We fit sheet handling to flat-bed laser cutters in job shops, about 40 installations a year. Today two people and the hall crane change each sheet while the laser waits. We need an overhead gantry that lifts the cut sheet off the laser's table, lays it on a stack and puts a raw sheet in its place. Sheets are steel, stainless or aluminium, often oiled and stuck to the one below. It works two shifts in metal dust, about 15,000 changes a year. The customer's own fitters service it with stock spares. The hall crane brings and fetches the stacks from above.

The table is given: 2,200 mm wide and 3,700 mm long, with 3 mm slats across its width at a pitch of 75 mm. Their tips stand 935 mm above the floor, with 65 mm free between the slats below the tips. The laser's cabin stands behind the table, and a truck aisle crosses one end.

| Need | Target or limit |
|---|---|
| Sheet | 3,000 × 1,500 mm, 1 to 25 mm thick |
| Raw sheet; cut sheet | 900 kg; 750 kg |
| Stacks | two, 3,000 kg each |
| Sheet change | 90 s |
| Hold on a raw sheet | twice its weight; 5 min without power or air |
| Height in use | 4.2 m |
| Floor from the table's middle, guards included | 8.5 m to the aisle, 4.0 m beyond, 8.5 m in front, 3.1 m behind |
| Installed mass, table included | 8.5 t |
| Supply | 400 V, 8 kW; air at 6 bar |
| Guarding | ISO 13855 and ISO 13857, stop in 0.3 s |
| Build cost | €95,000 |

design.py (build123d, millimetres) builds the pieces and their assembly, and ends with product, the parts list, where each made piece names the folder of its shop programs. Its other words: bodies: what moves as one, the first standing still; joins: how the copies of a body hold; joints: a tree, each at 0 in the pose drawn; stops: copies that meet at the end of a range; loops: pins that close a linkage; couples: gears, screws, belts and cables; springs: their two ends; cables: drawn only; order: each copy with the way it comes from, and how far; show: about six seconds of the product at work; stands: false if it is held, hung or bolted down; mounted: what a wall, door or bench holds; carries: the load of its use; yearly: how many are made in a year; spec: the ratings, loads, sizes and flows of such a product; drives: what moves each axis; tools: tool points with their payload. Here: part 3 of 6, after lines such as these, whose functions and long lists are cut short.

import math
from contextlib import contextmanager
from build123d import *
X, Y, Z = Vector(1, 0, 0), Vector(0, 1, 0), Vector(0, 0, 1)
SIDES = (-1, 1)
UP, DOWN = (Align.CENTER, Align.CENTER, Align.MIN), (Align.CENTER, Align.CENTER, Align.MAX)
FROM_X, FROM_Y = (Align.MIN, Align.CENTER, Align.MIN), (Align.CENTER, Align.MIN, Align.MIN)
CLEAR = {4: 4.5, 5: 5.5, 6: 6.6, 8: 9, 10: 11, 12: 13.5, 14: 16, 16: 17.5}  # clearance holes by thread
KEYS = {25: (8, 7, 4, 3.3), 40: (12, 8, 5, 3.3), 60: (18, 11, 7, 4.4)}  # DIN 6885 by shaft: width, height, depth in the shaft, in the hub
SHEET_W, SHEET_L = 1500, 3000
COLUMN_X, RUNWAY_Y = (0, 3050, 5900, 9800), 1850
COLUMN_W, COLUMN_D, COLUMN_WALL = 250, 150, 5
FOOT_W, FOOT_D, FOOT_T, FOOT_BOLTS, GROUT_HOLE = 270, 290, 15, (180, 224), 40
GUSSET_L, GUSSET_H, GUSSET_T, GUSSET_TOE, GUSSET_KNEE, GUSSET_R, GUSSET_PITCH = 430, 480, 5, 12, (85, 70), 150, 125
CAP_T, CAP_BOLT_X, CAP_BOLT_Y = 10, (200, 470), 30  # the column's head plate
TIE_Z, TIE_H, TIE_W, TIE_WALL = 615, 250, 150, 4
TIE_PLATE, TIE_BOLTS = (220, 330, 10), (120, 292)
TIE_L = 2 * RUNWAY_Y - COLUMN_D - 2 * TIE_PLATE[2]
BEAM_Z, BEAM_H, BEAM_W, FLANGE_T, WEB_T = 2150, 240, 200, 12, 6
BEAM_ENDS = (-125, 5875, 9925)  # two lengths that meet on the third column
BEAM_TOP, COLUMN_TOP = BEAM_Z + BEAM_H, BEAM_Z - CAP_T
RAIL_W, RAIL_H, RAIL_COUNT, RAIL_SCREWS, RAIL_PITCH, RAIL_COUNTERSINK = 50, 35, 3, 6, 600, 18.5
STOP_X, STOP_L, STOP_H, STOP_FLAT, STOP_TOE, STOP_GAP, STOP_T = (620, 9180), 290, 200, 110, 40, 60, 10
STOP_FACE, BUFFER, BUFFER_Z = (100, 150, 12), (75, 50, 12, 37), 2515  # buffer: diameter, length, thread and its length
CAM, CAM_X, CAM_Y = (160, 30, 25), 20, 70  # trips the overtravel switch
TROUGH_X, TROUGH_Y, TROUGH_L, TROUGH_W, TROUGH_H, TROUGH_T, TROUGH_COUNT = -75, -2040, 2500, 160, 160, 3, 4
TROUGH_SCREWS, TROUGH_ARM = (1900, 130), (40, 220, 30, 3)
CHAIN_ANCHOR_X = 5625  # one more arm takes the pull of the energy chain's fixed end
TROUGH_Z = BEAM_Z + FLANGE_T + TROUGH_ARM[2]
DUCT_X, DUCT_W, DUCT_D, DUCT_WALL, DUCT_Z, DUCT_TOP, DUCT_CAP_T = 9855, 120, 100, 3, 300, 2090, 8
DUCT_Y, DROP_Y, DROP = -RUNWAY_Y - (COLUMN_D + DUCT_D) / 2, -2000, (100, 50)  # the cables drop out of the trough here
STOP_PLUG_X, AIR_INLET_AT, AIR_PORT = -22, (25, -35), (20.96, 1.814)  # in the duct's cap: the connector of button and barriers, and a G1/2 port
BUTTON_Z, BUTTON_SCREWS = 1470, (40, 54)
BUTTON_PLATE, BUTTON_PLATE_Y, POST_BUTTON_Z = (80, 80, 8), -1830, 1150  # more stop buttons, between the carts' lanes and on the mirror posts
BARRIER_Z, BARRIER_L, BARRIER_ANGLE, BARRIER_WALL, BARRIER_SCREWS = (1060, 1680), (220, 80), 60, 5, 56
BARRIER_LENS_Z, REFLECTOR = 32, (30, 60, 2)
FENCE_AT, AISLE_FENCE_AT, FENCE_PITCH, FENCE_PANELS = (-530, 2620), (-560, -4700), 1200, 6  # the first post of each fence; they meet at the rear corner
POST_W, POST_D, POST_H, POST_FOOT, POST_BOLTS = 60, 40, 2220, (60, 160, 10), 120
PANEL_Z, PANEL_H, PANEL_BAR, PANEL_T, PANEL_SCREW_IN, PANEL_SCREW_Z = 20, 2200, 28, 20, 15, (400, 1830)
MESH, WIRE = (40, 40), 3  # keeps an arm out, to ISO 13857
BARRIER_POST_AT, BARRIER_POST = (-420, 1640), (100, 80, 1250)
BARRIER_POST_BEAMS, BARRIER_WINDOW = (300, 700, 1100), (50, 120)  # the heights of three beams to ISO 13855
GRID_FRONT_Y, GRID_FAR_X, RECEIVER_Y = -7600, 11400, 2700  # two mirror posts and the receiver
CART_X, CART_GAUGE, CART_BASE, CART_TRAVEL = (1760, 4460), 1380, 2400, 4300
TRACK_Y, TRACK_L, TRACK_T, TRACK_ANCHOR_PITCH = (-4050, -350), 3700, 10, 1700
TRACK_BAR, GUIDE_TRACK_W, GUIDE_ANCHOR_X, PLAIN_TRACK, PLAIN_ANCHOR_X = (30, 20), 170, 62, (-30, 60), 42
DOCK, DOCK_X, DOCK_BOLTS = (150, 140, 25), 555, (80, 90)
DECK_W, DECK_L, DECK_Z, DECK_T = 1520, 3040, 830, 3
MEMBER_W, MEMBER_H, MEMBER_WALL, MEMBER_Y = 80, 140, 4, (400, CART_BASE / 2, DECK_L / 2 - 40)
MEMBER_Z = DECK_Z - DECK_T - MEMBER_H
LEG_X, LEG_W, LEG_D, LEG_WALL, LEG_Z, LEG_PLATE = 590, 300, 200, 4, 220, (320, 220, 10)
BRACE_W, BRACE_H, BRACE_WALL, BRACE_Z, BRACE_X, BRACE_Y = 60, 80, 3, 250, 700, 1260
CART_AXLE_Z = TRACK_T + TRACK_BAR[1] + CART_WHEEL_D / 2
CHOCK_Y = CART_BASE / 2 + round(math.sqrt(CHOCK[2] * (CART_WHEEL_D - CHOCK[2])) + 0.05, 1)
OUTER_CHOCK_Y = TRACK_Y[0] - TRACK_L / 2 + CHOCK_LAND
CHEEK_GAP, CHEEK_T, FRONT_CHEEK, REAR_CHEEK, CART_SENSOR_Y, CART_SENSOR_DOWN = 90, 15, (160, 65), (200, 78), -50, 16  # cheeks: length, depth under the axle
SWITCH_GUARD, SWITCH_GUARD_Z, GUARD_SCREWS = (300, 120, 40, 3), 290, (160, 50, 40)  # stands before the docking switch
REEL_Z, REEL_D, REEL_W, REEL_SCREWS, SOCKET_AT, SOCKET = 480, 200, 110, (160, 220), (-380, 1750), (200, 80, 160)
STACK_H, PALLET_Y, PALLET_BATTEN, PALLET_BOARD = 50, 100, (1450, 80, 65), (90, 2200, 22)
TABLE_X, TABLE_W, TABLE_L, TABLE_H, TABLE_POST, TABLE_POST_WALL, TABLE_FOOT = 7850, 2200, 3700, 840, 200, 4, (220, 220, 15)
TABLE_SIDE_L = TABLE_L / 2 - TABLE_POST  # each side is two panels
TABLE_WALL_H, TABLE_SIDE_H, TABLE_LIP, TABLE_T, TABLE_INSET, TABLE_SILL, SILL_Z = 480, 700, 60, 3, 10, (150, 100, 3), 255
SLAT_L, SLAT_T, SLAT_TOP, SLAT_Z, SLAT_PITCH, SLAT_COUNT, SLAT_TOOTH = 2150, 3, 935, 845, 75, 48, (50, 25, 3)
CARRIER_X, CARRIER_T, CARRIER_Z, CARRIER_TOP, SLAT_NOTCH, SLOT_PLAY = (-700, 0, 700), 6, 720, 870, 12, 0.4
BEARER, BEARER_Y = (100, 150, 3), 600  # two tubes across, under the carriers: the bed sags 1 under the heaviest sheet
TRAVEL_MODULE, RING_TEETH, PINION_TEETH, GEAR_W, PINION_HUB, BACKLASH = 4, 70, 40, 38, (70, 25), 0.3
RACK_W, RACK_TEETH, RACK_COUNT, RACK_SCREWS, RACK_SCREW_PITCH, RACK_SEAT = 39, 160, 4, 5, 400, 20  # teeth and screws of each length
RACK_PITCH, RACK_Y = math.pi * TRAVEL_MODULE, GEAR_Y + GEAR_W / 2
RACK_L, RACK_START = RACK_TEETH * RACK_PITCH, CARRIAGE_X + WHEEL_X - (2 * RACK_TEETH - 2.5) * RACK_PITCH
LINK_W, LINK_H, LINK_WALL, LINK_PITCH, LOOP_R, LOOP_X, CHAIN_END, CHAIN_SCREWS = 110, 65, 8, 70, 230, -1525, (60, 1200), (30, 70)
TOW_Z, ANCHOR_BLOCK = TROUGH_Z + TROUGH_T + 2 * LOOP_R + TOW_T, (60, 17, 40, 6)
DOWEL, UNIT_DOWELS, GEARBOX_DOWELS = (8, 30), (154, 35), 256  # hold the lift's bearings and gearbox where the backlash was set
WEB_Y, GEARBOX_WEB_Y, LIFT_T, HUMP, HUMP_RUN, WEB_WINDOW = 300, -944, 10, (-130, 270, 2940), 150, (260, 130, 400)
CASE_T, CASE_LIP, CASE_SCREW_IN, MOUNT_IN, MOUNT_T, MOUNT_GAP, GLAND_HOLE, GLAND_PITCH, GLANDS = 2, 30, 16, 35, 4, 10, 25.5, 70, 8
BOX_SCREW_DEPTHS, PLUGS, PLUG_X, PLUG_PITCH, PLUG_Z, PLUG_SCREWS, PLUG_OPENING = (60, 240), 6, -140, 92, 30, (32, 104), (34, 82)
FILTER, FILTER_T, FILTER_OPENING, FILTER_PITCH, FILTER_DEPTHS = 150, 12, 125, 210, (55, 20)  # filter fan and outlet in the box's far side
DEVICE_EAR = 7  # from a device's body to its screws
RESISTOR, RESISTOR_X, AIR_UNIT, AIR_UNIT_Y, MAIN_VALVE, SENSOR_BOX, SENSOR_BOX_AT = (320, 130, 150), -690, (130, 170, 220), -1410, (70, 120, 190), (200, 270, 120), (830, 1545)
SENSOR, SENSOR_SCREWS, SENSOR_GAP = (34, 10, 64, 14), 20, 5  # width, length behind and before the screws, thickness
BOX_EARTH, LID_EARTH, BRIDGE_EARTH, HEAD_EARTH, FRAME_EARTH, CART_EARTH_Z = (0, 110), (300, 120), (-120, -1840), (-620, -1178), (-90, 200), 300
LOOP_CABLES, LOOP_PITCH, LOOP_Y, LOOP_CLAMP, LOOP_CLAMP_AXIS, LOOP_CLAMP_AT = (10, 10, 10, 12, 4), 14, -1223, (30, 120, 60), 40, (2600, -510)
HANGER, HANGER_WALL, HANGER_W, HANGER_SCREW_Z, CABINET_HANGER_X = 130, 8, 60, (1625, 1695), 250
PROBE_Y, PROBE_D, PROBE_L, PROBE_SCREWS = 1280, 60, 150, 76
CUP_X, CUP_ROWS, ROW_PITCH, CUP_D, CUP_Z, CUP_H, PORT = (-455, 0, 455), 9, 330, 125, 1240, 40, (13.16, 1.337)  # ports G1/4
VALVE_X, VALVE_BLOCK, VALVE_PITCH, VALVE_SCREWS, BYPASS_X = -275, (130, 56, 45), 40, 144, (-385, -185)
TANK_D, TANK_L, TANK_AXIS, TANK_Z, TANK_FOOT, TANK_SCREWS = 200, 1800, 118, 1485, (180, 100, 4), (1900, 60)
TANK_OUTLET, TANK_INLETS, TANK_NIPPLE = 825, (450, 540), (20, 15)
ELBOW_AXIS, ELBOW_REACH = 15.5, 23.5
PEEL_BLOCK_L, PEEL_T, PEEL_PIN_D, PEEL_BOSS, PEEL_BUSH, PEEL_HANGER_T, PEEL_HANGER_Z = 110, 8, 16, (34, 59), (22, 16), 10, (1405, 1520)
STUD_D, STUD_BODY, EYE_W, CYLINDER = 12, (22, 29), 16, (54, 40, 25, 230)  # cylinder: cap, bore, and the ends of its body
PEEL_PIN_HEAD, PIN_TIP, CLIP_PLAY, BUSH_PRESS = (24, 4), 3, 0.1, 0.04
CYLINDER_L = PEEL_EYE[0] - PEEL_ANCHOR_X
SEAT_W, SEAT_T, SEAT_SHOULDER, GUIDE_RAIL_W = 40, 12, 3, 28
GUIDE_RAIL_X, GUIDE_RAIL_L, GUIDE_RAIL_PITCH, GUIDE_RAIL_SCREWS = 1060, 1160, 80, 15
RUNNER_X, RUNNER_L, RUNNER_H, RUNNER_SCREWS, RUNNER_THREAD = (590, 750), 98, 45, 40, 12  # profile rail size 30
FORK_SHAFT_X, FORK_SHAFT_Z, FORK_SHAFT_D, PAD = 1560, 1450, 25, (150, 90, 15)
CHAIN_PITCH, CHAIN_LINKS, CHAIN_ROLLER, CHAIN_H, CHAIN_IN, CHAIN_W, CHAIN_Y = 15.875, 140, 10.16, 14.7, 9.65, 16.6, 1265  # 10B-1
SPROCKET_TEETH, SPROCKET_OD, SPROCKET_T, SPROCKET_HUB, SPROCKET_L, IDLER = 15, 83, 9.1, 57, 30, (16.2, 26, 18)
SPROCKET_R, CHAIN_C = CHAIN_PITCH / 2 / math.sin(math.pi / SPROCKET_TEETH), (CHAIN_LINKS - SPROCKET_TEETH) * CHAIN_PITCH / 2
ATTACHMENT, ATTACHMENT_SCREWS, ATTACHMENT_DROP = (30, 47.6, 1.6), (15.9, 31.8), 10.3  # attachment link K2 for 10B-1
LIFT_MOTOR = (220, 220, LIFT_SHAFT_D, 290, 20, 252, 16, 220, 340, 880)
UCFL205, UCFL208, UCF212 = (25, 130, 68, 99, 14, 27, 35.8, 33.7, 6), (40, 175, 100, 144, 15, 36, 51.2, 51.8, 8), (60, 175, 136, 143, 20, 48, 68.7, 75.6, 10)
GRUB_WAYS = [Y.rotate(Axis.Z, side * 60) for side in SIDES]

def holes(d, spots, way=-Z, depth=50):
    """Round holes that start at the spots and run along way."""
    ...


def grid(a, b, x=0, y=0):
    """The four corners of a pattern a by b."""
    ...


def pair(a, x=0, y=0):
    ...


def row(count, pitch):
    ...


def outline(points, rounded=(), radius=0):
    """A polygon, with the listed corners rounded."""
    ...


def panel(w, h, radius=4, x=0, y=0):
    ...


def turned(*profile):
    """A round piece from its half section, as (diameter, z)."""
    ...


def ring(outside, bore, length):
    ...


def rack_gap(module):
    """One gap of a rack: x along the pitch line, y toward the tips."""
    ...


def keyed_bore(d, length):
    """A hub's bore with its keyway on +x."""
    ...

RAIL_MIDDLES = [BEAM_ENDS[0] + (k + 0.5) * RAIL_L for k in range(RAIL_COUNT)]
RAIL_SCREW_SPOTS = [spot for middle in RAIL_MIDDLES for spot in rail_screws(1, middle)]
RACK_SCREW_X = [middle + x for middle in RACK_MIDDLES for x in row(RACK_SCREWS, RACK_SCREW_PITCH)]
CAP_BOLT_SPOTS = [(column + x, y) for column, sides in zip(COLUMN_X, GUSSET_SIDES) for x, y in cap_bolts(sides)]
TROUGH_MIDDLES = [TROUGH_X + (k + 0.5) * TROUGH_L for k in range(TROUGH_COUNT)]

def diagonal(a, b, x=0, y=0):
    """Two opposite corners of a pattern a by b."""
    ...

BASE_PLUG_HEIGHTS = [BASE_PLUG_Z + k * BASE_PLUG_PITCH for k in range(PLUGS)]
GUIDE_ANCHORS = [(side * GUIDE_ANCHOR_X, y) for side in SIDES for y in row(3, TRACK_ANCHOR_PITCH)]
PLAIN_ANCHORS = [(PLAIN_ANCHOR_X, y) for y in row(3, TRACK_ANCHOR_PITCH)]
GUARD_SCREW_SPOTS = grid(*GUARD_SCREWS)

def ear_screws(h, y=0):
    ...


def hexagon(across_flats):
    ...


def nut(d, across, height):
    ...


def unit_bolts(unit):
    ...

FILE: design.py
def make_gearmotor(motor):
    """A shaft-mounted bevel gearmotor: flange on z = 0, motor along +x with its brake and encoder under the cowl, terminal box on +y."""
    box, width, bore, flange, flange_t, spacing, bolt, d, start, end = motor
    axis, length = Plane.YZ * Pos(0, (width + flange_t) / 2 + max(0, d - width + flange_t) / 2), end - start
    with BuildPart() as case:
        extrude(panel(flange, flange, 12), amount=flange_t)
        extrude(panel(box, box, box / 5), amount=width)
        with Locations((0, 0, flange_t + 4)):
            Box(start, 0.75 * box, width - flange_t - 8, align=FROM_X)  # input stage
        with BuildSketch(Plane(axis).offset(start)):
            Circle(d / 2 - 8)
            with PolarLocations(d / 2 - 8, 24):
                Rectangle(14, 3)  # cooling fins
        extrude(amount=0.55 * length)
        with Locations(Location(Plane(axis).offset(start))):
            add(turned((0, 0), (d, 0), (d, 14), (0, 14)))
            add(turned((0, 0.55 * length), (d, 0.55 * length), (d, length - 30), (d - 24, length - 14), (0.45 * d, length - 14), (0.45 * d, length), (0, length)))
        with Locations(terminal(motor)):
            Box(0.32 * length, 0.3 * d + 14, 0.5 * d, align=(Align.CENTER, Align.MAX, Align.CENTER))
        add(holes(bore + 16.1, [(0, 0, width)], depth=width), mode=Mode.SUBTRACT)
        add(holes(bore + 24.1, [(0, 0, width - 10)], depth=width - 20), mode=Mode.SUBTRACT)  # room of the last wheel
        add(holes(CLEAR[bolt], [(x, y, flange_t) for x, y in grid(spacing, spacing)]), mode=Mode.SUBTRACT)
        if motor == LIFT_MOTOR:
            add(holes(DOWEL[0], [(0, y, flange_t) for y, _ in pair(GEARBOX_DOWELS)]), mode=Mode.SUBTRACT)  # reamed with the web
    return case.part


def terminal(motor):
    """The middle of the terminal box's outer face."""
    _, width, _, _, flange_t, _, _, d, start, end = motor
    return start + 0.3 * (end - start), 0.8 * d, (width + flange_t) / 2 + max(0, d - width + flange_t) / 2


def make_gearmotor_output(motor):
    width, bore = motor[1:3]
    with BuildPart() as sleeve:
        add(turned((0, 0), (bore + 16, 0), (bore + 16, 10.1), (bore + 24, 10.1), (bore + 24, width - 10.1), (bore + 16, width - 10.1), (bore + 16, width), (0, width)))
        add(keyed_bore(bore, width), mode=Mode.SUBTRACT)
    return sleeve.part


def make_rack():
    """The set of lengths for one beam, butted in pitch from x = 0 on; its joints are left out."""
    gaps = [(k * RACK_PITCH + x, RAIL_H + y) for k in range(RACK_COUNT * RACK_TEETH + 1) for x, y in rack_gap(TRAVEL_MODULE)]
    with BuildPart() as rack:
        extrude(Plane.XZ * outline([(gaps[0][0], 0), (gaps[-1][0], 0), *gaps[::-1]]), amount=RACK_W / 2, both=True)
        Box(RACK_COUNT * RACK_L, RACK_W, RAIL_H + TRAVEL_MODULE, align=FROM_X, mode=Mode.INTERSECT)
        add(holes(CLEAR[8], [(x - RACK_START, 0, 0) for x in RACK_SCREW_X], Z), mode=Mode.SUBTRACT)
        add(holes(14, [(x - RACK_START, 0, RACK_SEAT) for x in RACK_SCREW_X], Z), mode=Mode.SUBTRACT)
    return rack.part


def make_buffer(d, length, stud, stud_l):
    return turned((0, -stud_l), (stud, -stud_l), (stud, 0), (d, 0), (d, length - d / 20), (0.9 * d, length), (0, length))


def guide_section(play):
    w, waist, h = GUIDE_RAIL_W / 2 + play, 10.25 + play, 26
    half = [(w, 0), (w, 12), (waist, 15), (waist, 17.5), (w, 21), (w, h - 1 + play), (w - 1, h + play)]
    return Plane.YZ * outline(half + [(-y, z) for y, z in half[::-1]])


def make_guide_rail():
    with BuildPart() as rail:
        extrude(guide_section(0), amount=GUIDE_RAIL_L / 2, both=True)
        with Locations(*[(x, 0, 26) for x in row(GUIDE_RAIL_SCREWS, GUIDE_RAIL_PITCH)]):
            CounterBoreHole(CLEAR[8] / 2, 7, 12)
    return rail.part


def make_runner():
    with BuildPart() as runner:
        with Locations((0, 0, 6)):
            Box(70, 60, RUNNER_H - 6, align=UP)
            Box(RUNNER_L, 58, RUNNER_H - 8, align=UP)  # end caps with their wipers
        extrude(guide_section(0.1), amount=50, both=True, mode=Mode.SUBTRACT)
        add(holes(8, [(x, y, RUNNER_H) for x, y in grid(RUNNER_SCREWS, RUNNER_SCREWS)], depth=RUNNER_THREAD), mode=Mode.SUBTRACT)
    return runner.part


def sprocket_disc():
    """A gap points along +x."""
    seat = CHAIN_ROLLER / 2 + 0.1
    with BuildPart() as disc:
        with BuildSketch():
            Circle(SPROCKET_OD / 2)
            with PolarLocations(SPROCKET_R, SPROCKET_TEETH):
                Circle(seat, mode=Mode.SUBTRACT)
                Polygon((-2.4, -4.6), (6, -9), (6, 9), (-2.4, 4.6), align=None, mode=Mode.SUBTRACT)
        extrude(amount=SPROCKET_T / 2, both=True)
    return disc.part


def make_sprocket():
    with BuildPart() as sprocket:
        add(sprocket_disc())
        Cylinder(SPROCKET_HUB / 2, SPROCKET_L - SPROCKET_T / 2, align=UP)
        add(keyed_bore(FORK_SHAFT_D, SPROCKET_L), mode=Mode.SUBTRACT)
        add(holes(6, [(SPROCKET_HUB / 2, 0, SPROCKET_L / 2)], -X, SPROCKET_HUB / 2), mode=Mode.SUBTRACT)
    return sprocket.part


def make_idler():
    with BuildPart() as idler:
        add(sprocket_disc())
        Cylinder(22, IDLER[2] - 4)
        Hole(IDLER[1] / 2 + 0.05)
        Cylinder(IDLER[1] / 2 + 2.05, 6.1, mode=Mode.SUBTRACT)
    return idler.part


def make_idler_ring():
    bore, d, half = IDLER[0], IDLER[1], IDLER[2] / 2
    return turned((bore, -half), (d, -half), (d, -3), (d + 4, -3), (d + 4, 3), (d, 3), (d, half), (bore, half))


def make_chain():
    """A closed loop from the sprocket at the origin to the idler on +x; each row of plates is one band."""
    run, turn = CHAIN_C / CHAIN_PITCH, 360 / SPROCKET_TEETH
    upper = [Vector(k * CHAIN_PITCH, SPROCKET_R) if k < run else Vector(CHAIN_C, 0) + Vector(0, SPROCKET_R).rotate(Axis.Z, (run - k) * turn) for k in range(CHAIN_LINKS // 2)]
    pins = upper + [Vector(CHAIN_C, 0) - pin for pin in upper]
    with BuildPart() as chain:
        with BuildSketch(Plane.XY.offset(-CHAIN_W / 2)):
            with Locations((CHAIN_C / 2, 0)):
                SlotCenterToCenter(CHAIN_C, 2 * SPROCKET_R + CHAIN_H)
                SlotCenterToCenter(CHAIN_C, 2 * SPROCKET_R - CHAIN_H, mode=Mode.SUBTRACT)
        extrude(amount=CHAIN_W)
        Box(3 * CHAIN_C, 4 * SPROCKET_R, CHAIN_IN, mode=Mode.SUBTRACT)
        with Locations(*pins):
            Cylinder(CHAIN_ROLLER / 2, CHAIN_IN)
    return chain.part


def make_attachment_link():
    """The chain's link with two bent wings, z = 0 under them. Its pins are drawn with the chain, and a web joins the wings."""
    length, w, t = ATTACHMENT
    with BuildPart() as link:
        Box(length, w, t, align=UP)
        with Locations(*[(0, side * (CHAIN_W + t) / 2) for side in SIDES]):
            Box(length, t, ATTACHMENT_DROP + CHAIN_H / 2, align=UP)
        add(holes(5.3, [(x, y, t) for x, y in grid(*ATTACHMENT_SCREWS)]), mode=Mode.SUBTRACT)
    return link.part


def make_loop_clamp():
    """Grips the cables of the hanging loop, which pass along x."""
    with BuildPart() as clamp:
        Box(*LOOP_CLAMP, align=UP)
        for d, y in zip(LOOP_CABLES, row(len(LOOP_CABLES), LOOP_PITCH)):
            add(holes(d, [(-LOOP_CLAMP[0] / 2, -y, LOOP_CLAMP_AXIS)], X), mode=Mode.SUBTRACT)
    return clamp.part


def make_edge_guard(w, h, wall):
    """Lines an opening for cables in a wall whose face is z = 0."""
    with BuildPart() as guard:
        extrude(panel(w + 12, h + 12, 16), amount=2)
        extrude(panel(w, h, 10), amount=-wall)
        extrude(panel(w - 5, h - 5, 7.5), amount=2 * wall, both=True, mode=Mode.SUBTRACT)
    return guard.part


def make_energy_chain():
    """Lies on z = 0 with the middle of its bend over the origin; it is one piece as it lies."""
    r, lower, upper = LOOP_R - LINK_H / 2, CHAIN_END[1] - LOOP_X, CHAIN_END[0] - LOOP_X
    links = [Pos(lower - (k + 0.5) * LINK_PITCH, 0, LINK_H / 2) for k in range(round(lower / LINK_PITCH))]
    links += [Pos(upper - (k + 0.5) * LINK_PITCH, 0, LOOP_R + r) for k in range(round(upper / LINK_PITCH))]
    links += [Pos(0, 0, LOOP_R) * Rot(0, -20 * (k + 0.5), 0) * Pos(0, 0, r - 1) for k in range(9)]
    with BuildPart() as link:
        Box(LINK_PITCH - 22, LINK_W, LINK_H)
        Box(LINK_PITCH, LINK_W - 2 * LINK_WALL, LINK_H - 8, mode=Mode.SUBTRACT)
    with BuildPart() as chain:
        with BuildSketch(Plane.XZ):
            with Locations((lower, LOOP_R)):
                SlotCenterToCenter(2 * lower, 2 * LOOP_R - 4)
                SlotCenterToCenter(2 * lower, 2 * (LOOP_R - LINK_H) + 4, mode=Mode.SUBTRACT)
            with Locations((upper, LOOP_R), (lower, 0)):
                Rectangle(3 * lower, 2 * LOOP_R, align=(Align.MIN, Align.MIN), mode=Mode.SUBTRACT)
        extrude(amount=LINK_W / 2 - 2, both=True)
        Box(4 * lower, LINK_W - 2 * LINK_WALL + 2, 6 * LOOP_R, mode=Mode.SUBTRACT)
        with Locations(*links):
            add(link.part)
        with Locations((CHAIN_SCREWS[0] - LOOP_X, 0, 2 * LOOP_R)):
            Box(40, LINK_W - LINK_WALL, 10, align=DOWN)  # moving end bracket
        add(holes(6, [(CHAIN_SCREWS[0] - LOOP_X, y, 2 * LOOP_R) for y, _ in pair(CHAIN_SCREWS[1])], depth=10), mode=Mode.SUBTRACT)
    return chain.part


def make_chain_bracket():
    length, w, h, foot = ANCHOR_BLOCK
    with BuildPart() as bracket:
        Box(length, w, h, align=UP)
        with Locations((0, 0, foot)):
            Box(length / 3, w, h, align=UP, mode=Mode.SUBTRACT)
        Hole(CLEAR[5] / 2)
    return bracket.part


def make_cup():
    """z = 0 at the stem's end; a flat polyurethane lip on an aluminium plate."""
    return turned((6, 9.5), (PORT[0], 9.5), (PORT[0], 0), (40, 0), (40, -12), (CUP_D - 25, -20), (CUP_D - 20, -27), (CUP_D, 2 - CUP_H), (CUP_D, -CUP_H),
                  (CUP_D - 30, 7 - CUP_H), (6, 7 - CUP_H))


def make_peel_cup():
    """z = 0 at the stem's end; the lip hangs on a fold of bellows."""
    return turned((6, 9.5), (PORT[0], 9.5), (PORT[0], 0), (40, 0), (40, -4), (CUP_D - 30, -4), (CUP_D, -13), (CUP_D, -15), (CUP_D - 30, -25), (CUP_D, 2 - CUP_H),
                  (CUP_D, -CUP_H), (CUP_D - 42, -25), (CUP_D - 12, -14), (CUP_D - 30, -10), (6, -10))


def make_vacuum_tank():
    """Lies along x on two feet, with its hose nipples toward +y; it is drawn solid."""
    foot_l, foot_w, _ = TANK_FOOT
    with BuildPart() as tank:
        with Locations((0, 0, TANK_AXIS)):
            Cylinder(TANK_D / 2, TANK_L, rotation=(0, 90, 0))
        fillet(tank.edges().filter_by(GeomType.CIRCLE), TANK_D / 4)
        with Locations(*pair(TANK_L - 20)):
            Box(*TANK_FOOT, align=UP)
        with Locations(*pair(TANK_L - foot_l)):
            Box(6, foot_w, TANK_AXIS / 2, align=UP)  # saddles
        add(holes(TANK_NIPPLE[0], [(x, 0, TANK_AXIS) for x in (TANK_OUTLET, *TANK_INLETS)], Y, TANK_D / 2 + TANK_NIPPLE[1]))
        add(holes(CLEAR[8], [(x, y, TANK_FOOT[2]) for x, y in grid(*TANK_SCREWS)]), mode=Mode.SUBTRACT)
    return tank.part


def make_air_coupling():
    """z = 0 under its hexagon; the hose is pushed into the threaded end."""
    with BuildPart() as coupling:
        add(turned((0, -DUCT_CAP_T - 12), (18, -DUCT_CAP_T - 12), (18, -DUCT_CAP_T), (AIR_PORT[0], -DUCT_CAP_T), (AIR_PORT[0], 0), (17, 0), (17, 14), (12, 16), (12, 34), (0, 34)))
        extrude(hexagon(24), amount=8)
        Hole(4)
    return coupling.part


def make_elbow():
    with BuildPart() as elbow:
        Cylinder(PORT[0] / 2, 7, align=DOWN)
        extrude(hexagon(16), amount=5.5)
        Cylinder(7.5, 23, align=UP)
        add(holes(14, [(0, 0, ELBOW_AXIS)], X, ELBOW_REACH))
        add(holes(8, [(0, 0, ELBOW_AXIS)], X, ELBOW_REACH), mode=Mode.SUBTRACT)
        add(holes(5.6, [(0, 0, ELBOW_AXIS + 1)]), mode=Mode.SUBTRACT)
    return elbow.part


def make_valve_block():
    """Three valves, one for each cup of a row, on a common vacuum gallery. Each joins its cup to the gallery or vents it, and stays as it is without power."""
    w, depth, h = VALVE_BLOCK
    with BuildPart() as block:
        Box(VALVE_SCREWS + 14, 20, 3, align=UP)
        Box(w, depth, h, align=UP)
        with Locations(*[(x, depth / 4, h) for x in row(3, VALVE_PITCH)]):
            Box(28, 24, 50, align=UP)  # solenoids
        add(holes(15, [(x, -depth / 4, h) for x in row(3, VALVE_PITCH)], Z, 14))
        add(holes(20, [(0, -depth / 2 - 12, h / 2)], Y, depth + 24))
        add(holes(CLEAR[4], [(x, y, 3) for x, y in pair(VALVE_SCREWS)]), mode=Mode.SUBTRACT)
    return block.part


def make_cylinder_barrel():
    """Swings about z at the origin and points along +x."""
    cap, bore, start, end = CYLINDER
    with BuildPart() as barrel:
        extrude(Plane.YZ.offset(start) * panel(cap - 6, cap - 6, 8), amount=end - start)
        for x in (start, end - 30):
            extrude(Plane.YZ.offset(x) * panel(cap, cap, 6), amount=30)
        add(holes(34, [(end, 0, 0)], X, 20))
        with BuildSketch():
            SlotCenterPoint((start / 2, 0), (0, 0), 26)
            Circle(STUD_D / 2, mode=Mode.SUBTRACT)
        extrude(amount=EYE_W / 2, both=True)
        add(holes(bore + 0.1, [(start + 30, 0, 0)], X, end - start - 60), mode=Mode.SUBTRACT)
        add(holes(16.1, [(end - 40, 0, 0)], X, 60), mode=Mode.SUBTRACT)
    return barrel.part


def make_cylinder_rod():
    piston = CYLINDER[3] - 70
    with BuildPart() as rod:
        add(holes(CYLINDER[1], [(piston, 0, 0)], X, 38))
        add(holes(16, [(piston, 0, 0)], X, CYLINDER_L - piston - 20))
        with BuildSketch():
            SlotCenterPoint((CYLINDER_L - 10, 0), (CYLINDER_L, 0), 28)
            with Locations((CYLINDER_L, 0)):
                Circle(STUD_D / 2, mode=Mode.SUBTRACT)
        extrude(amount=EYE_W / 2, both=True)
    return rod.part


def make_peel_bush():
    return ring(PEEL_BUSH[0] + BUSH_PRESS, PEEL_PIN_D, PEEL_BUSH[1])


def make_device(w, h, depth, screw=4, vents=True):
    """A unit that stands on z = 0 between two screw ears, with a window, vents and a row of terminals on its face."""
    with BuildPart() as device:
        Box(min(w, 24), h + 4 * DEVICE_EAR, 3, align=UP)
        extrude(panel(w, h, 3), amount=depth)
        with Locations((0, h / 4, depth)):
            Box(0.6 * w, h / 6, 3, mode=Mode.SUBTRACT)
        with Locations(*[(x, -h / 3, depth) for x in row(int(w // 14), 12)]):
            Box(8, h / 8, 10, mode=Mode.SUBTRACT)
        if vents:
            with Locations(*[(side * w / 2, 0, depth / 2 + z) for side in SIDES for z in row(4, depth / 6)]):
                Box(3, 0.7 * h, 5, mode=Mode.SUBTRACT)
        add(holes(CLEAR[screw], [(x, y, 3) for x, y in ear_screws(h)]), mode=Mode.SUBTRACT)
    return device.part


def make_brake_resistor():
    return make_device(RESISTOR[1], RESISTOR[0], RESISTOR[2], 5)


def make_air_unit():
    """Filter, mist separator and regulator in a housing, with the gauge on -x."""
    w, length, h = AIR_UNIT
    with BuildPart() as unit:
        add(make_device(w, length, h, 5, vents=False))
        add(holes(60, [(-w / 2, 0, 0.65 * h)], -X, 14))
        add(holes(50, [(-w / 2 - 14, 0, 0.65 * h)], X, 3), mode=Mode.SUBTRACT)
    return unit.part


def make_main_valve():
    """Lockable shut-off and soft-start valve with its pressure switch and silencer."""
    w, h, depth = MAIN_VALVE
    with BuildPart() as valve:
        add(make_device(w, h, depth / 2, 5, vents=False))
        add(holes(44, [(0, 0, depth / 2 - 5)], Z, depth / 4))
        add(holes(60, [(0, 0, 0.75 * depth - 5)], Z, depth / 4))
    return valve.part

def make_sensor_box():
    """Gathers the head's switches onto the bus; it is screwed on through two wells."""
    with BuildPart() as box:
        extrude(panel(*SENSOR_BOX[:2], 10), amount=SENSOR_BOX[2])
        extrude(Pos(0, 0, SENSOR_BOX[2] - 20) * (panel(*SENSOR_BOX[:2], 10) - panel(SENSOR_BOX[0] - 3, SENSOR_BOX[1] - 3, 9)), amount=2, mode=Mode.SUBTRACT)
        spots = [(0, z - SENSOR_BOX_AT[1], 2) for z in HANGER_SCREW_Z]
        add(holes(18, spots, Z, SENSOR_BOX[2]), mode=Mode.SUBTRACT)
        add(holes(CLEAR[8], spots), mode=Mode.SUBTRACT)
    return box.part


def make_sensor():
    """Senses toward -y; the lead leaves at +y."""
    w, back, front, t = SENSOR
    with BuildPart() as sensor:
        with Locations((0, -front)):
            Box(w, back + front, t, align=FROM_Y)
        with Locations(*pair(SENSOR_SCREWS)):
            Hole(CLEAR[4] / 2)
    return sensor.part


def make_light_barrier():
    with BuildPart() as barrier:
        Box(BARRIER_SCREWS + 14, 30, 3, align=UP)
        Box(42, 36, 55, align=UP)
        add(holes(24, [(0, 0, BARRIER_LENS_Z)], X, 24))
        add(holes(CLEAR[4], [(x, y, 3) for x, y in pair(BARRIER_SCREWS)]), mode=Mode.SUBTRACT)
    return barrier.part


def make_reflector():
    with BuildPart() as reflector:
        Box(*REFLECTOR, align=UP)
    return reflector.part


def make_probe():
    """Its face stands level with the cups and gives way with them; the sprung holder is drawn as one with it."""
    with BuildPart() as probe:
        with BuildSketch():
            SlotCenterToCenter(PROBE_SCREWS, 20)
        extrude(amount=3)
        add(turned((0, 0), (30, 0), (30, 25), (PROBE_D, 25), (PROBE_D, PROBE_L - 4), (PROBE_D - 8, PROBE_L), (0, PROBE_L)))
        add(holes(CLEAR[4], [(x, y, 3) for x, y in pair(PROBE_SCREWS)]), mode=Mode.SUBTRACT)
    return probe.part


def make_stop_station():
    with BuildPart() as station:
        extrude(panel(68, 68, 5), amount=53)
        add(holes(9, [(x, y, 3) for x, y in diagonal(*BUTTON_SCREWS)], Z), mode=Mode.SUBTRACT)
        add(holes(CLEAR[4], [(x, y, 3) for x, y in diagonal(*BUTTON_SCREWS)]), mode=Mode.SUBTRACT)
    return station.part


def make_stop_button():
    return turned((0, 53), (29.5, 53), (29.5, 64), (22, 64), (22, 73), (40, 73), (40, 86), (30, 92), (0, 92))


PLUG_OUTLET = (0, -65, 45)


def make_plug():
    """A heavy-duty connector, mated and latched; the cable leaves its hood toward -y."""
    with BuildPart() as plug:
        extrude(panel(43, 114), amount=3)
        extrude(panel(41, 90, 6), amount=66)
        with Locations((0, 0, 22)):
            Box(49, 60, 8)  # latch
        add(holes(20, [PLUG_OUTLET], Y, 25))
        add(holes(CLEAR[4], [(x, y, 3) for x, y in diagonal(*PLUG_SCREWS)]), mode=Mode.SUBTRACT)
    return plug.part


def make_gland():
    with BuildPart() as gland:
        add(turned((0, -8), (25, -8), (25, 0), (27, 0), (27, 24), (22, 30), (0, 30)))
        extrude(hexagon(30), amount=6)
        Hole(8.5)
    return gland.part


def make_blanking_plug():
    with BuildPart() as plug:
        add(turned((0, -8), (25, -8), (25, 0), (32, 0), (32, 3), (30, 4), (0, 4)))
        with Locations((0, 0, 4)):
            Box(16, 2, 5, mode=Mode.SUBTRACT)
    return plug.part


def make_gland_nut():
    return nut(25, 30, 3.5)


def make_weld_boss():
    return ring(20, 5, MOUNT_GAP)


def make_weld_nut():
    with BuildPart() as nut:
        extrude(panel(25, 16, 2), amount=1.5)
        Cylinder(4.5, 4.5, align=UP)
        Hole(2.5)
    return nut.part


def make_filter(depth, fan=False):
    """A louvred filter housing, z = 0 on the wall that it is set into."""
    sleeve = FILTER_OPENING - 1
    with BuildPart() as housing:
        extrude(panel(FILTER, FILTER, 6), amount=FILTER_T)
        Box(24, FILTER + 4 * DEVICE_EAR, 3, align=UP)
        extrude(panel(sleeve, sleeve), amount=-depth)
        Cylinder(sleeve / 2 - 4, depth, align=DOWN, mode=Mode.SUBTRACT)
        with Locations(*[(0, y) for y in row(9, 13)]):
            Box(sleeve - 8, 9, FILTER_T, align=UP, mode=Mode.SUBTRACT)
        if fan:
            with Locations((0, 0, -depth)):
                Cylinder(25, 30, align=UP)
                Box(sleeve - 2, 8, 4, align=UP)
        add(holes(CLEAR[5], [(x, y, 3) for x, y in ear_screws(FILTER)]), mode=Mode.SUBTRACT)
    return housing.part


def make_reel():
    with BuildPart() as reel:
        extrude(panel(REEL_SCREWS[0] + 24, REEL_SCREWS[1] + 24, 12), amount=4)
        add(turned((0, 4), (90, 4), (90, 30), (REEL_D, 30), (REEL_D, 34), (REEL_D - 40, 38), (REEL_D - 40, 82), (REEL_D, 86), (REEL_D, 90), (110, 90), (100, REEL_W), (0, REEL_W)))
        add(holes(CLEAR[8], [(x, y, 4) for x, y in diagonal(*REEL_SCREWS)]), mode=Mode.SUBTRACT)
    return reel.part


def post_foot():
    with BuildPart() as foot:
        Box(*POST_FOOT, align=UP)
        add(holes(CLEAR[10], [(0, side * POST_BOLTS / 2, POST_FOOT[2]) for side in SIDES]), mode=Mode.SUBTRACT)
    return foot.part


def make_floor_socket():
    with BuildPart() as socket:
        add(post_foot())
        extrude(panel(*SOCKET[:2], 8), amount=SOCKET[2])
    return socket.part


def make_barrier_post():
    w, depth, h = BARRIER_POST
    with BuildPart() as post:
        add(post_foot())
        extrude(panel(w, depth, 10), amount=h)
        with Locations(*[(-w / 2, 0, z) for z in BARRIER_POST_BEAMS]):
            Box(12, *BARRIER_WINDOW, mode=Mode.SUBTRACT)
    return post.part


POST_BUTTON_SPOTS = [(BARRIER_POST[0] / 2, y, z) for y, z in diagonal(*BUTTON_SCREWS, y=POST_BUTTON_Z)]


def make_mirror_post():
    with BuildPart() as post:
        add(make_barrier_post())
        add(holes(4, POST_BUTTON_SPOTS, -X, 10), mode=Mode.SUBTRACT)
    return post.part


FENCE_SCREW_SPOTS = [(side * PANEL_SCREW_IN, z) for side in SIDES for z in PANEL_SCREW_Z]


def make_fence_post():
    with BuildPart() as post:
        add(post_foot())
        Box(POST_W, POST_D, POST_H, align=UP)
        add(holes(6, [(x, -POST_D / 2, z) for x, z in FENCE_SCREW_SPOTS], Y, 14), mode=Mode.SUBTRACT)
    return post.part


def make_fence_panel():
    w, h = FENCE_PITCH - 2, PANEL_H
    columns, rows = round((w - 2 * PANEL_BAR) / MESH[0]), round((h - 2 * PANEL_BAR) / MESH[1])
    cell = ((w - 2 * PANEL_BAR + WIRE) / columns, (h - 2 * PANEL_BAR + WIRE) / rows)
    openings = [Wire.make_rect(cell[0] - WIRE, cell[1] - WIRE).translate((x, y)) for x in row(columns, cell[0]) for y in row(rows, cell[1])]
    screws = [(side * (FENCE_PITCH / 2 - PANEL_SCREW_IN), z - PANEL_Z - h / 2) for side in SIDES for z in PANEL_SCREW_Z]
    with BuildPart() as fence:
        extrude(Face(Wire.make_rect(w - 4, h - 4), openings), amount=WIRE, dir=Z)
        with BuildSketch():
            Rectangle(w, h)
            Rectangle(w - 2 * PANEL_BAR + 4, h - 2 * PANEL_BAR + 4, mode=Mode.SUBTRACT)
        extrude(amount=PANEL_T)
        add(holes(CLEAR[6], [(x, y, PANEL_T) for x, y in screws]), mode=Mode.SUBTRACT)
    return fence.part


def make_sheet_stack():
    with BuildPart() as stack:
        Box(SHEET_W, SHEET_L, STACK_H, align=UP)
    return stack.part


def make_pallet():
    with BuildPart() as pallet:
        with Locations(*[(x, 0) for x in row(3, 0.42 * PALLET_BATTEN[0])]):
            Box(*PALLET_BOARD, align=UP)
        with Locations(*[(0, y, PALLET_BOARD[2]) for y in row(3, (PALLET_BOARD[1] - PALLET_BATTEN[1]) / 2)]):
            Box(*PALLET_BATTEN, align=UP)
    return pallet.part


# ================================================================ places, joins and the order of assembly

# Welds are MAG fillet welds, stitched on the floor tracks, the decks and all sheet; nuts and bosses are projection welded.
# Screws are class 8.8; they, the set screws and the ring nuts go in with medium threadlocker.
PLACES, BODIES, STEPS, SCREWS, KEY_SIZES, RIVET_NUTS = {}, {"frame": []}, [[]], {}, {}, {}
JOINS, JOINTS, COUPLES, LOOPS, STOPS, SPRINGS, DRIVES, MOUNTED, PORTS = [], [], [], [], [], [], [], [], {}
CAP, BUTTON, COUNTERSUNK, HEXAGON, GRUB = 4762, 7380, 10642, 4017, 4026
SCREW_NAMES = {CAP: "Cap screw", BUTTON: "Button screw", COUNTERSUNK: "Countersunk screw", HEXAGON: "Hexagon bolt", GRUB: "Set screw"}
EAR_T = 3  # the ears by which bought units are screwed on


def at(x=0, y=0, z=0, up=Z, along=X):
    """Puts a piece's origin at x, y, z, with its z along up and its x along along."""
    return Location(Plane((x, y, z), x_dir=along, z_dir=up))


def upright(x, y, z, face):
    """Stands a flat piece up, its y to the top and its z along face."""
    return at(x, y, z, face, Z.cross(face))


def on_end(x, y, z, t, face):
    """Stands a plate of thickness t up, with the middle of its thickness at x, y."""
    return upright(x, y, z, face) * Pos(0, 0, -t / 2)


class Seat:
    """A place on a body. Pieces are booked on it in its own axes, in the order in which they are fitted."""

    def __init__(self, body, frame=Location()):
        self.body, self.frame = body, frame

    def __mul__(self, place):
        return Seat(self.body, self.frame * place)

    def on(self, other):
        """The same place, on the other seat's body."""
        return Seat(other.body, self.frame)

    def point(self, *spot):
        return [round(v, 3) + 0.0 for v in (self.frame * Pos(Vector(*spot))).position]

    def way(self, way=Z):
        return [round(v, 4) + 0.0 for v in (self.frame * Pos(way)).position - self.frame.position]

    def book(self, piece, *spots):
        known = PLACES.setdefault(piece, [])
        first = len(known) + 1
        known += [self.frame * spot for spot in spots or [Location()]]
        names = [f"{piece}-{k}" for k in range(first, len(known) + 1)]
        BODIES.setdefault(self.body, []).extend(names)
        return names

    def put(self, names, way=Z, travel=100, then=()):
        """They come in along way; then: further moves of a crooked way, from their place outward."""
        path = [list(Vector(self.way(way)) * travel), *map(list, then)]
        STEPS[-1].append({"put": list(names), **({"path": path} if then else {"from": self.way(way), "travel": travel})})
        return names

    def fit(self, piece, *spots, way=Z, travel=100, then=(), **joins):
        names = self.put(self.book(piece, *spots), way, travel, then)
        JOINS.extend([name, other, kind] for kind, others in joins.items() for name in names for other in others)
        return names

    def screw(self, standard, d, length, spots=((0, 0),), z=0, then=()):
        """Screws whose heads bear at the height z."""
        piece = f"{SCREW_NAMES[standard]} M{d}x{length}"
        SCREWS[piece] = f"ISO{standard} M{d}x{length}"
        return self.fit(piece, *[Pos(x, y, z) for x, y in spots], travel=length + (50 if then else 5), then=then)

    def rivet(self, d, wall, into, spots, z=0):
        """Blind rivet nuts, set in the copy whose face lies at the height z."""
        piece = f"Rivet nut M{d} grip {wall}"
        RIVET_NUTS[piece] = d, wall
        self.fit(piece, *[Pos(x, y, z) for x, y in spots], travel=wall + 2 * d, crimp=into)

    def earth(self, name, on, then=()):
        """A welded boss, bare on top, whose screw takes the lug of an earth wire."""
        self.fit("Weld boss", travel=40, then=then, weld=on)
        self.screw(CAP, 5, 8, z=MOUNT_GAP, then=then)
        PORTS[f"{name} earth"] = self * Pos(0, 0, MOUNT_GAP + 2)

    def bolt(self, spots, z, grip, then=()):
        self.screw(HEXAGON, 16, 50, spots, z, then)
        self.fit("Nut M16", *[at(x, y, z - grip, -Z) for x, y in spots], way=-Z, travel=35, then=then)

    def grub(self, d, length, radius, z, way=X):
        """A set screw whose tip bears at the radius."""
        (self * at(*(way * (radius + length) + Z * z), way, Z)).screw(GRUB, d, length)

    def anchor(self, piece, spots, z):
        MOUNTED.extend(self.fit(piece, *[Pos(x, y, z) for x, y in spots], travel=40))

    def hinge(self, name, **more):
        JOINTS.append({"name": name, "type": "hinge", "on": self.body, "moves": name, "at": self.point(), "axis": self.way(), **more})
        return Seat(name, self.frame)

    def slide(self, name, body, way, span, **more):
        JOINTS.append({"name": name, "type": "slide", "on": self.body, "moves": body, "at": self.point(), "axis": self.way(way), "range": list(span), **more})
        return Seat(body, self.frame)

    @contextmanager
    def aside(self, name, way=Z, travel=100, then=()):
        """What is fitted in here is built on its own, and then brought in as one."""
        STEPS.append([])
        yield
        name = f"{name} {1 + sum(step.get('group', '').rpartition(' ')[0] == name for step in STEPS[0])}"
        STEPS[0].append({"group": name, "steps": STEPS.pop()})
        self.put([f"@{name}"], way, travel, then)


FLOOR = Seat("frame")


def fit_key(axle_seat, d, middle, length):
    piece = f"Key {KEYS[d][0]}x{KEYS[d][1]}x{length}"
    KEY_SIZES[piece] = f"parallel key DIN 6885 A {piece[4:]}"
    axle_seat.fit(piece, Pos(0, 0, middle), way=X, travel=15)


def fit_shaft(axle_seat, piece, d, start, keys, way):
    """A shaft is pushed in along its axis with the listed keys in place."""
    with axle_seat.aside(piece.lower(), way, round(way.length)):
        axle_seat.fit(piece, Pos(0, 0, start))
        for key in keys:
            fit_key(axle_seat, d, *key)


def key_top(d):
    return d / 2 - KEYS[d][2] + KEYS[d][1]


def put_unit(seat, name, axle_seat, way=Z, travel=100):
    return seat.put(seat.book(f"{name} housing") + seat.on(axle_seat).book(f"{name} ring"), way, travel)[:1]


def bolt_unit(seat, unit):
    if unit == UCF212:
        seat.bolt(unit_bolts(unit), unit[4], unit[4] + LIFT_T, [300 * X, 500 * Z])
    else:
        seat.screw(HEXAGON, 14, 30, unit_bolts(unit), unit[4])


def fit_unit(seat, name, unit, axle_seat, travel=100):
    housing = put_unit(seat, name, axle_seat, travel=travel)
    bolt_unit(seat, unit)
    return housing


def lock_unit(seat, unit, axle_seat):
    for way in GRUB_WAYS:
        seat.on(axle_seat).grub(unit[8], unit[8], unit[0] / 2, (unit[5] + unit[6]) / 2, way)


def fit_gearmotor(seat, name, motor, output, joint, rated, peak, speed):
    by = seat.put(seat.book(name) + output.book(f"{name} output"), travel=motor[1] + 20)
    DRIVES.append({"joint": joint, "by": by, "rated": rated, "peak": peak, "speed": speed, "brake": True})
    PORTS[f"{joint} motor"] = seat * at(*terminal(motor), Y)
    return by[:1]


def fit_bearings(hub, axle_seat, name, bearing, ends, spacer, wheel):
    """Two ball bearings are pressed into a wheel from its ends, with a spacer between their inner rings."""
    for side, end in zip(SIDES, ends):
        seat = Pos(0, 0, end - bearing[2] * (side > 0))
        outer = hub.book(f"{name} outer ring", seat)
        hub.put(outer + axle_seat.book(f"{name} inner ring", seat), side * Z, 30)
        JOINS.append([*outer, *wheel, "press"])
        if side < 0:
            axle_seat.fit(spacer, Pos(0, 0, end + bearing[2]), travel=ends[1] - ends[0])


def fit_sensor(seat, name):
    seat.fit("Proximity switch", travel=20)
    seat.screw(CAP, 4, 20, pair(SENSOR_SCREWS), SENSOR[3])
    PORTS[name] = seat * at(0, SENSOR[1], SENSOR[3] / 2, Y)


def fit_plug(seat):
    seat.fit("Connector", travel=30)
    seat.screw(CAP, 4, 10, diagonal(*PLUG_SCREWS), EAR_T)


def fit_stop_station(seat, name):
    seat.put(seat.book("Stop station") + seat.book("Stop button"))
    seat.screw(CAP, 4, 10, diagonal(*BUTTON_SCREWS), EAR_T)
    PORTS[name] = seat


def fit_device(seat, piece, h, d, travel=40):
    seat.fit(piece, travel=travel)
    seat.screw(CAP, d, 2 * d, ear_screws(h), EAR_T)


def rolling(radius):
    """Degrees that a wheel turns for a millimetre."""
    return round(math.degrees(1 / radius), 6)


# ---------------------------------------------------------------- what stands on the floor

DUCT_CAP = FLOOR * at(DUCT_X, DUCT_Y, DUCT_Z, -Z, Y)
LANE_BUTTON = FLOOR * upright(COLUMN_X[1] + COLUMN_W / 2, BUTTON_PLATE_Y, BUTTON_Z, X)


def build_column(x, side, gussets):
    seat, kind = FLOOR * Pos(x, side * RUNWAY_Y, 0), "Inner" if len(gussets) == 2 else "End"
    with seat.aside("column"):
        foot = seat.fit("Foot plate")
        tube = seat.fit(f"{kind} column", at(z=FOOT_T, along=-side * X), weld=foot)
        cap = seat.fit(f"{kind} cap plate", at(z=COLUMN_TOP, along=gussets[0] * X), weld=tube)
        for way in gussets:
            seat.fit("Gusset", *[on_end(way * COLUMN_W / 2, y, COLUMN_TOP, GUSSET_T, -way * Y) for y, _ in pair(GUSSET_PITCH)], way=way * X, weld=tube + cap)
        if (x, side) == (COLUMN_X[-1], -1):
            duct = FLOOR.fit("Duct", Pos(DUCT_X, DUCT_Y, DUCT_Z), way=-Y, weld=tube)
            DUCT_CAP.fit("Duct cap", way=-X, travel=150, weld=duct)
            (seat * upright(FRAME_EARTH[0], -COLUMN_D / 2, FRAME_EARTH[1], -Y)).earth("frame", tube)
        if (x, side) == (COLUMN_X[1], -1):
            LANE_BUTTON.fit("Button plate", weld=tube)
        if (x, side) == (COLUMN_X[2], -1):
            for length, z in zip(("Long", "Short"), BARRIER_Z):
                seat.fit(f"{length} barrier bracket", at(0, -COLUMN_D / 2, z, Z, -X), way=-Y, weld=tube)
        if kind == "Inner":
            (seat * upright(0, -side * COLUMN_D / 2, TIE_Z, -side * Y)).rivet(10, COLUMN_WALL, tube, grid(*TIE_BOLTS))
    MOUNTED.extend(foot)
    seat.anchor("Anchor M16", grid(*FOOT_BOLTS), FOOT_T)


def build_tie(x):
    seat = FLOOR * Pos(x, 0, TIE_Z)
    ends = [seat * upright(0, side * (TIE_L / 2 + TIE_PLATE[2]), 0, -side * Y) for side in SIDES]
    with seat.aside("tie", X, 300):
        tube = seat.fit("Tie", Pos(0, 0, -TIE_H / 2))
        for end in ends:
            end.fit("Tie plate", way=-Z, weld=tube)
    for end in ends:
        end.screw(HEXAGON, 10, 25, grid(*TIE_BOLTS), TIE_PLATE[2])


TROUGH_ARM_X = [*(x for middle in TROUGH_MIDDLES for x, _ in pair(TROUGH_SCREWS[0], middle)), CHAIN_ANCHOR_X]


def build_runway(side):
    seat = FLOOR * Pos(0, side * RUNWAY_Y, 0)
    stops = [seat * at(x, 0, BEAM_TOP, Z, end * X) for end, x in zip(SIDES, STOP_X)]
    faces = [stop * upright(0, 0, BUFFER_Z - BEAM_TOP, -X) for stop in stops]
    for length, start, end, stop, face in zip(("Long", "Short"), BEAM_ENDS, BEAM_ENDS[1:], stops, faces):
        with seat.aside("beam"):
            bottom = seat.fit(f"{length} bottom flange", Pos(start, 0, BEAM_Z))
            web = seat.fit(f"{length} web", Pos(start, 0, BEAM_Z + FLANGE_T), weld=bottom)
            top = seat.fit(f"{length} top flange", at(start, 0, BEAM_TOP - FLANGE_T * (side > 0), side * Z), weld=web)
            cheeks = stop.fit("Stop cheek", *[on_end(STOP_FACE[2], y, 0, STOP_T, -Y) for y, _ in pair(STOP_GAP + STOP_T)], weld=top)
            face.fit("Stop face", Pos(0, 0, -STOP_FACE[2]), weld=cheeks)
            if side < 0:
                seat.fit("Limit cam", Pos(stop.point(-CAM_X - CAM[0] / 2, 0)[0], CAM_Y, BEAM_TOP), weld=top)
                for x in (x for x in TROUGH_ARM_X if start < x < end):
                    arm = FLOOR.fit("Trough arm", Pos(x, TROUGH_Y + (TROUGH_ARM[1] - TROUGH_W) / 2, BEAM_Z + FLANGE_T), way=-Y, weld=bottom)
                    FLOOR.rivet(5, TROUGH_ARM[3], arm, [(x, y) for y, _ in pair(TROUGH_SCREWS[1], TROUGH_Y)], TROUGH_Z)
    (seat * at(z=COLUMN_TOP, up=-Z)).bolt(CAP_BOLT_SPOTS, 0, CAP_T + FLANGE_T)
    top = seat * Pos(0, 0, BEAM_TOP)
    rails = [top.fit("Front rail" if side < 0 else "Rear rail", Pos(RAIL_MIDDLES[k], 0), way=way, travel=travel)[0]
             for k, way, travel in ((1, Z, 100), (0, -X, 900), (2, X, 900))]
    top.screw(COUNTERSUNK, 8, 45, [(x, side * y) for x, y in RAIL_SCREW_SPOTS], RAIL_H - 0.3)
    rack = top.fit("Rack", Pos(RACK_START, side * RACK_Y))
    top.screw(CAP, 8, 30, [(x, side * RACK_Y) for x in RACK_SCREW_X], RACK_SEAT)
    return (rails[0], rack[0]), [face.fit("Buffer", travel=45)[0] for face in faces]


def build_trough():
    seat = FLOOR * Pos(0, TROUGH_Y, TROUGH_Z)
    for x, piece in zip(TROUGH_MIDDLES, ("Trough", "Trough", "Anchor trough", "End trough")):
        length = seat.fit(piece, Pos(x, 0), way=-Y, travel=200)
    FLOOR.fit("Trough edge guard", Pos(DUCT_X, DROP_Y, TROUGH_Z + TROUGH_T), travel=TROUGH_H + 10, glue=length)
    across = [y for y, _ in pair(TROUGH_SCREWS[1])]
    seat.screw(BUTTON, 5, 12, [(x, y) for x in TROUGH_ARM_X if x != CHAIN_ANCHOR_X for y in across], TROUGH_T)
    seat.fit("Chain bracket", *[Pos(CHAIN_ANCHOR_X, y, TROUGH_T) for y in across], travel=TROUGH_H)
    seat.screw(CAP, 5, 20, [(CHAIN_ANCHOR_X, y) for y in across], TROUGH_T + ANCHOR_BLOCK[3])


def build_duct():
    for k, z in enumerate(BASE_PLUG_HEIGHTS, 1):
        plug = PORTS[f"base connector {k}"] = FLOOR * upright(DUCT_X + DUCT_W / 2, DUCT_Y, z, X)
        plug.rivet(4, DUCT_WALL, ["Duct-1"], diagonal(*PLUG_SCREWS))
        fit_plug(plug)
    DUCT_CAP.fit("Air coupling", Pos(*AIR_INLET_AT, DUCT_CAP_T), travel=40)
    fit_plug(DUCT_CAP * Pos(STOP_PLUG_X, 0, DUCT_CAP_T))
    station = FLOOR * upright(DUCT_X, DUCT_Y - DUCT_D / 2, BUTTON_Z, -Y)
    station.rivet(4, DUCT_WALL, ["Duct-1"], diagonal(*BUTTON_SCREWS))
    fit_stop_station(station, "duct button")


SENDER, RECEIVER = FLOOR * at(*BARRIER_POST_AT, along=Y), FLOOR * at(GRID_FAR_X, RECEIVER_Y, along=Y)
MIRRORS = [FLOOR * at(x, GRID_FRONT_Y, along=side * X - Y) for side, x in zip(SIDES, (BARRIER_POST_AT[0], GRID_FAR_X))]
SOCKETS = [FLOOR * Pos(x, 0) * Pos(*SOCKET_AT) for x in CART_X]


def build_guards():
    """The light grid runs from its sender along the near end, round the carts' whole run and along the far end; it is never muted.

    The fence closes the aisle end and the rear of the carts' bays. From there to the receiver stand the laser's cabin and its own guard, which are left out.
    Two more beams watch the front of the table.
    """
    fit_stop_station(LANE_BUTTON * Pos(0, 0, BUTTON_PLATE[2]), "lane button")
    y = -RUNWAY_Y - COLUMN_D / 2 - 0.6 * BARRIER_ANGLE
    for k, z in enumerate(BARRIER_Z):
        barrier = PORTS[f"barrier {k}"] = FLOOR * Pos(COLUMN_X[2], y, z + BARRIER_WALL)
        barrier.fit("Light barrier")
        barrier.screw(CAP, 4, 8, pair(BARRIER_SCREWS), EAR_T)
        (FLOOR * upright(DUCT_X - DUCT_W / 2, y, z + BARRIER_WALL + BARRIER_LENS_Z, -X)).fit("Reflector", glue=["Duct-1"])
    posts, feet = [k * FENCE_PITCH for k in range(FENCE_PANELS + 1)], [(0, side * POST_BOLTS / 2) for side in SIDES]
    for fence in (FLOOR * Pos(*FENCE_AT), FLOOR * at(*AISLE_FENCE_AT, along=Y)):
        with fence.aside("fence", Y, 200):
            MOUNTED.extend(fence.fit("Fence post", *[Pos(x, 0) for x in posts]))
            for x in posts[:-1]:
                field = fence * upright(x + FENCE_PITCH / 2, -POST_D / 2, 0, -Y)
                field.fit("Fence panel", Pos(0, PANEL_Z + PANEL_H / 2))
                field.screw(CAP, 6, 30, [(a, z) for z in PANEL_SCREW_Z for a, _ in pair(FENCE_PITCH - 2 * PANEL_SCREW_IN)], PANEL_T)
        fence.anchor("Anchor M10", [(x, y) for x in posts for _, y in feet], POST_FOOT[2])
    for piece, seats in (("Barrier post", (SENDER, RECEIVER)), ("Mirror post", MIRRORS), ("Floor socket", SOCKETS)):
        for seat in seats:
            MOUNTED.extend(seat.fit(piece))
            seat.anchor("Anchor M10", feet, POST_FOOT[2])
    for k, post in enumerate(MIRRORS):
        fit_stop_station(post * upright(BARRIER_POST[0] / 2, 0, POST_BUTTON_Z, X), f"post button {k}")


def build_table():
    seat = FLOOR * Pos(TABLE_X, 0)
    corners, posts, carriers, bearers = grid(TABLE_W - TABLE_POST, TABLE_L - TABLE_POST), [], [], {}
    with seat.aside("table"):
        for x, y in corners:
            foot = seat.fit("Table foot", Pos(x, y))
            posts += seat.fit("Table post", Pos(x, y, TABLE_FOOT[2]), weld=foot)
            MOUNTED.extend(foot)
        for side, across, along in zip(SIDES, (posts[::2], posts[1::2]), (posts[:2], posts[2:])):
            end = seat.fit("Table end", upright(0, side * (TABLE_L / 2 - TABLE_INSET), TABLE_H - TABLE_WALL_H / 2, -side * Y), way=side * Y, weld=across + carriers)
            carriers = carriers or seat.fit("Slat carrier", *[on_end(x, 0, TABLE_H, CARRIER_T, X) for x in CARRIER_X], way=Y, weld=end)
            seat.fit("Table sill", Pos(0, side * (TABLE_L - TABLE_POST) / 2, SILL_Z), way=side * Y, travel=200, weld=across)
            half = []
            for way, post in zip(SIDES, along):
                place = upright(side * (TABLE_W / 2 - TABLE_INSET), way * TABLE_SIDE_L / 2, TABLE_H - TABLE_SIDE_H / 2, -side * X)
                half = seat.fit("Table side", place, way=side * X, weld=[post, *half, *bearers.get(way, [])])
                if side < 0:
                    bearers[way] = seat.fit("Table bearer", Pos(0, way * BEARER_Y, CARRIER_Z - BEARER[1]), way=X, weld=half + carriers)
    MOUNTED.extend(seat.fit("Anchor M16", *[Pos(x, y, TABLE_FOOT[2]) for x, y in corners], travel=TABLE_H + 20))
    seat.fit("Slat", *[on_end(0, y, SLAT_Z, SLAT_T, -Y) for y in row(SLAT_COUNT, SLAT_PITCH)], rests=carriers)


# ---------------------------------------------------------------- carts

def build_track(x):
    """Gives the bars that the cart's wheels stand on, left and right, and the outer and the inner chock of the right one.

    The two lengths of each bar are laid in line, butt welded and ground flush before the anchors are drilled.
    """
    bars, chocks = [], []
    for side, kind, anchors in zip(SIDES, ("Guide", "Plain"), (GUIDE_ANCHORS, PLAIN_ANCHORS)):
        seats, bar = [FLOOR * Pos(x + side * CART_GAUGE / 2, y) for y in TRACK_Y], []
        for seat, y, chock_y in zip(seats, TRACK_Y, (OUTER_CHOCK_Y, CHOCK_Y)):
            with seat.aside("track"):
                base = seat.fit(f"{kind} track")
                bar = seat.fit(f"{kind} bar", Pos(0, 0, TRACK_T), weld=base + bar)
                if side > 0 or y == TRACK_Y[-1]:
                    chocks += seat.fit("Chock", Pos(0, chock_y - y, TRACK_T + TRACK_BAR[1]), weld=bar)
            MOUNTED.extend(base)
        for seat in seats:
            seat.anchor("Anchor M10", anchors, TRACK_T)
        bars += bar
    for y in (0, -CART_TRAVEL):
        seat = FLOOR * Pos(x + DOCK_X, y - CART_BASE / 2 + CART_SENSOR_Y)
        MOUNTED.extend(seat.fit("Docking cam"))
        seat.anchor("Long anchor M10", diagonal(*DOCK_BOLTS), DOCK[2])
    return bars, chocks[-2:]


def weld_cart(cart):
    members = cart.fit("Cart member", *[Pos(0, side * y, MEMBER_Z) for side in SIDES for y in MEMBER_Y])
    sides = [cart.fit("Cart side", at(side * (DECK_W - MEMBER_W) / 2, 0, MEMBER_Z, Z, -side * X), way=side * X, weld=members)[0] for side in SIDES]
    deck, legs = cart.fit("Deck", Pos(0, 0, DECK_Z - DECK_T), weld=sides + members), {}
    for side, rail in zip(SIDES, sides):
        for end, member, piece in zip(SIDES, members[1::len(MEMBER_Y)], ("Front cheek", "Rear cheek")):
            x, y = side * LEG_X, end * CART_BASE / 2
            top = cart.fit("Leg plate", Pos(x, y, MEMBER_Z - LEG_PLATE[2]), way=-Z, weld=[rail, member])
            legs[side, end] = cart.fit("Cart leg", at(x, y, LEG_Z, Z, -side * X), way=-Z, weld=top)
            sole = cart.fit("Leg plate", Pos(x, y, LEG_Z - LEG_PLATE[2]), way=-Z, weld=legs[side, end])
            cart.fit(piece, *[on_end(a, y, CART_AXLE_Z, CHEEK_T, X) for a, _ in pair(CHEEK_GAP + CHEEK_T, side * CART_GAUGE / 2)], way=-Z, weld=sole)
    for k in SIDES:
        cart.fit("Cross brace", Pos(0, k * BRACE_Y, BRACE_Z), way=k * Y, weld=legs[-1, k] + legs[1, k])
        cart.fit("Long brace", Pos(k * BRACE_X, 0, BRACE_Z), way=k * X, weld=legs[k, -1] + legs[k, 1])
    (cart * upright(LEG_W / 2 - LEG_X, CART_BASE / 2, CART_EARTH_Z, X)).earth(cart.body, legs[-1, 1])
    guard = cart * at(DOCK_X, -(CART_BASE + LEG_D) / 2, SWITCH_GUARD_Z, -Y, Z)
    guard.fit("Weld boss", *[Pos(spot) for spot in GUARD_SCREW_SPOTS], travel=40, weld=legs[1, -1])
    guard.fit("Switch guard", Pos(0, 0, MOUNT_GAP))
    guard.screw(BUTTON, 5, 10, GUARD_SCREW_SPOTS, MOUNT_GAP + SWITCH_GUARD[3])
    return deck, sides[:1], legs[-1, 1]
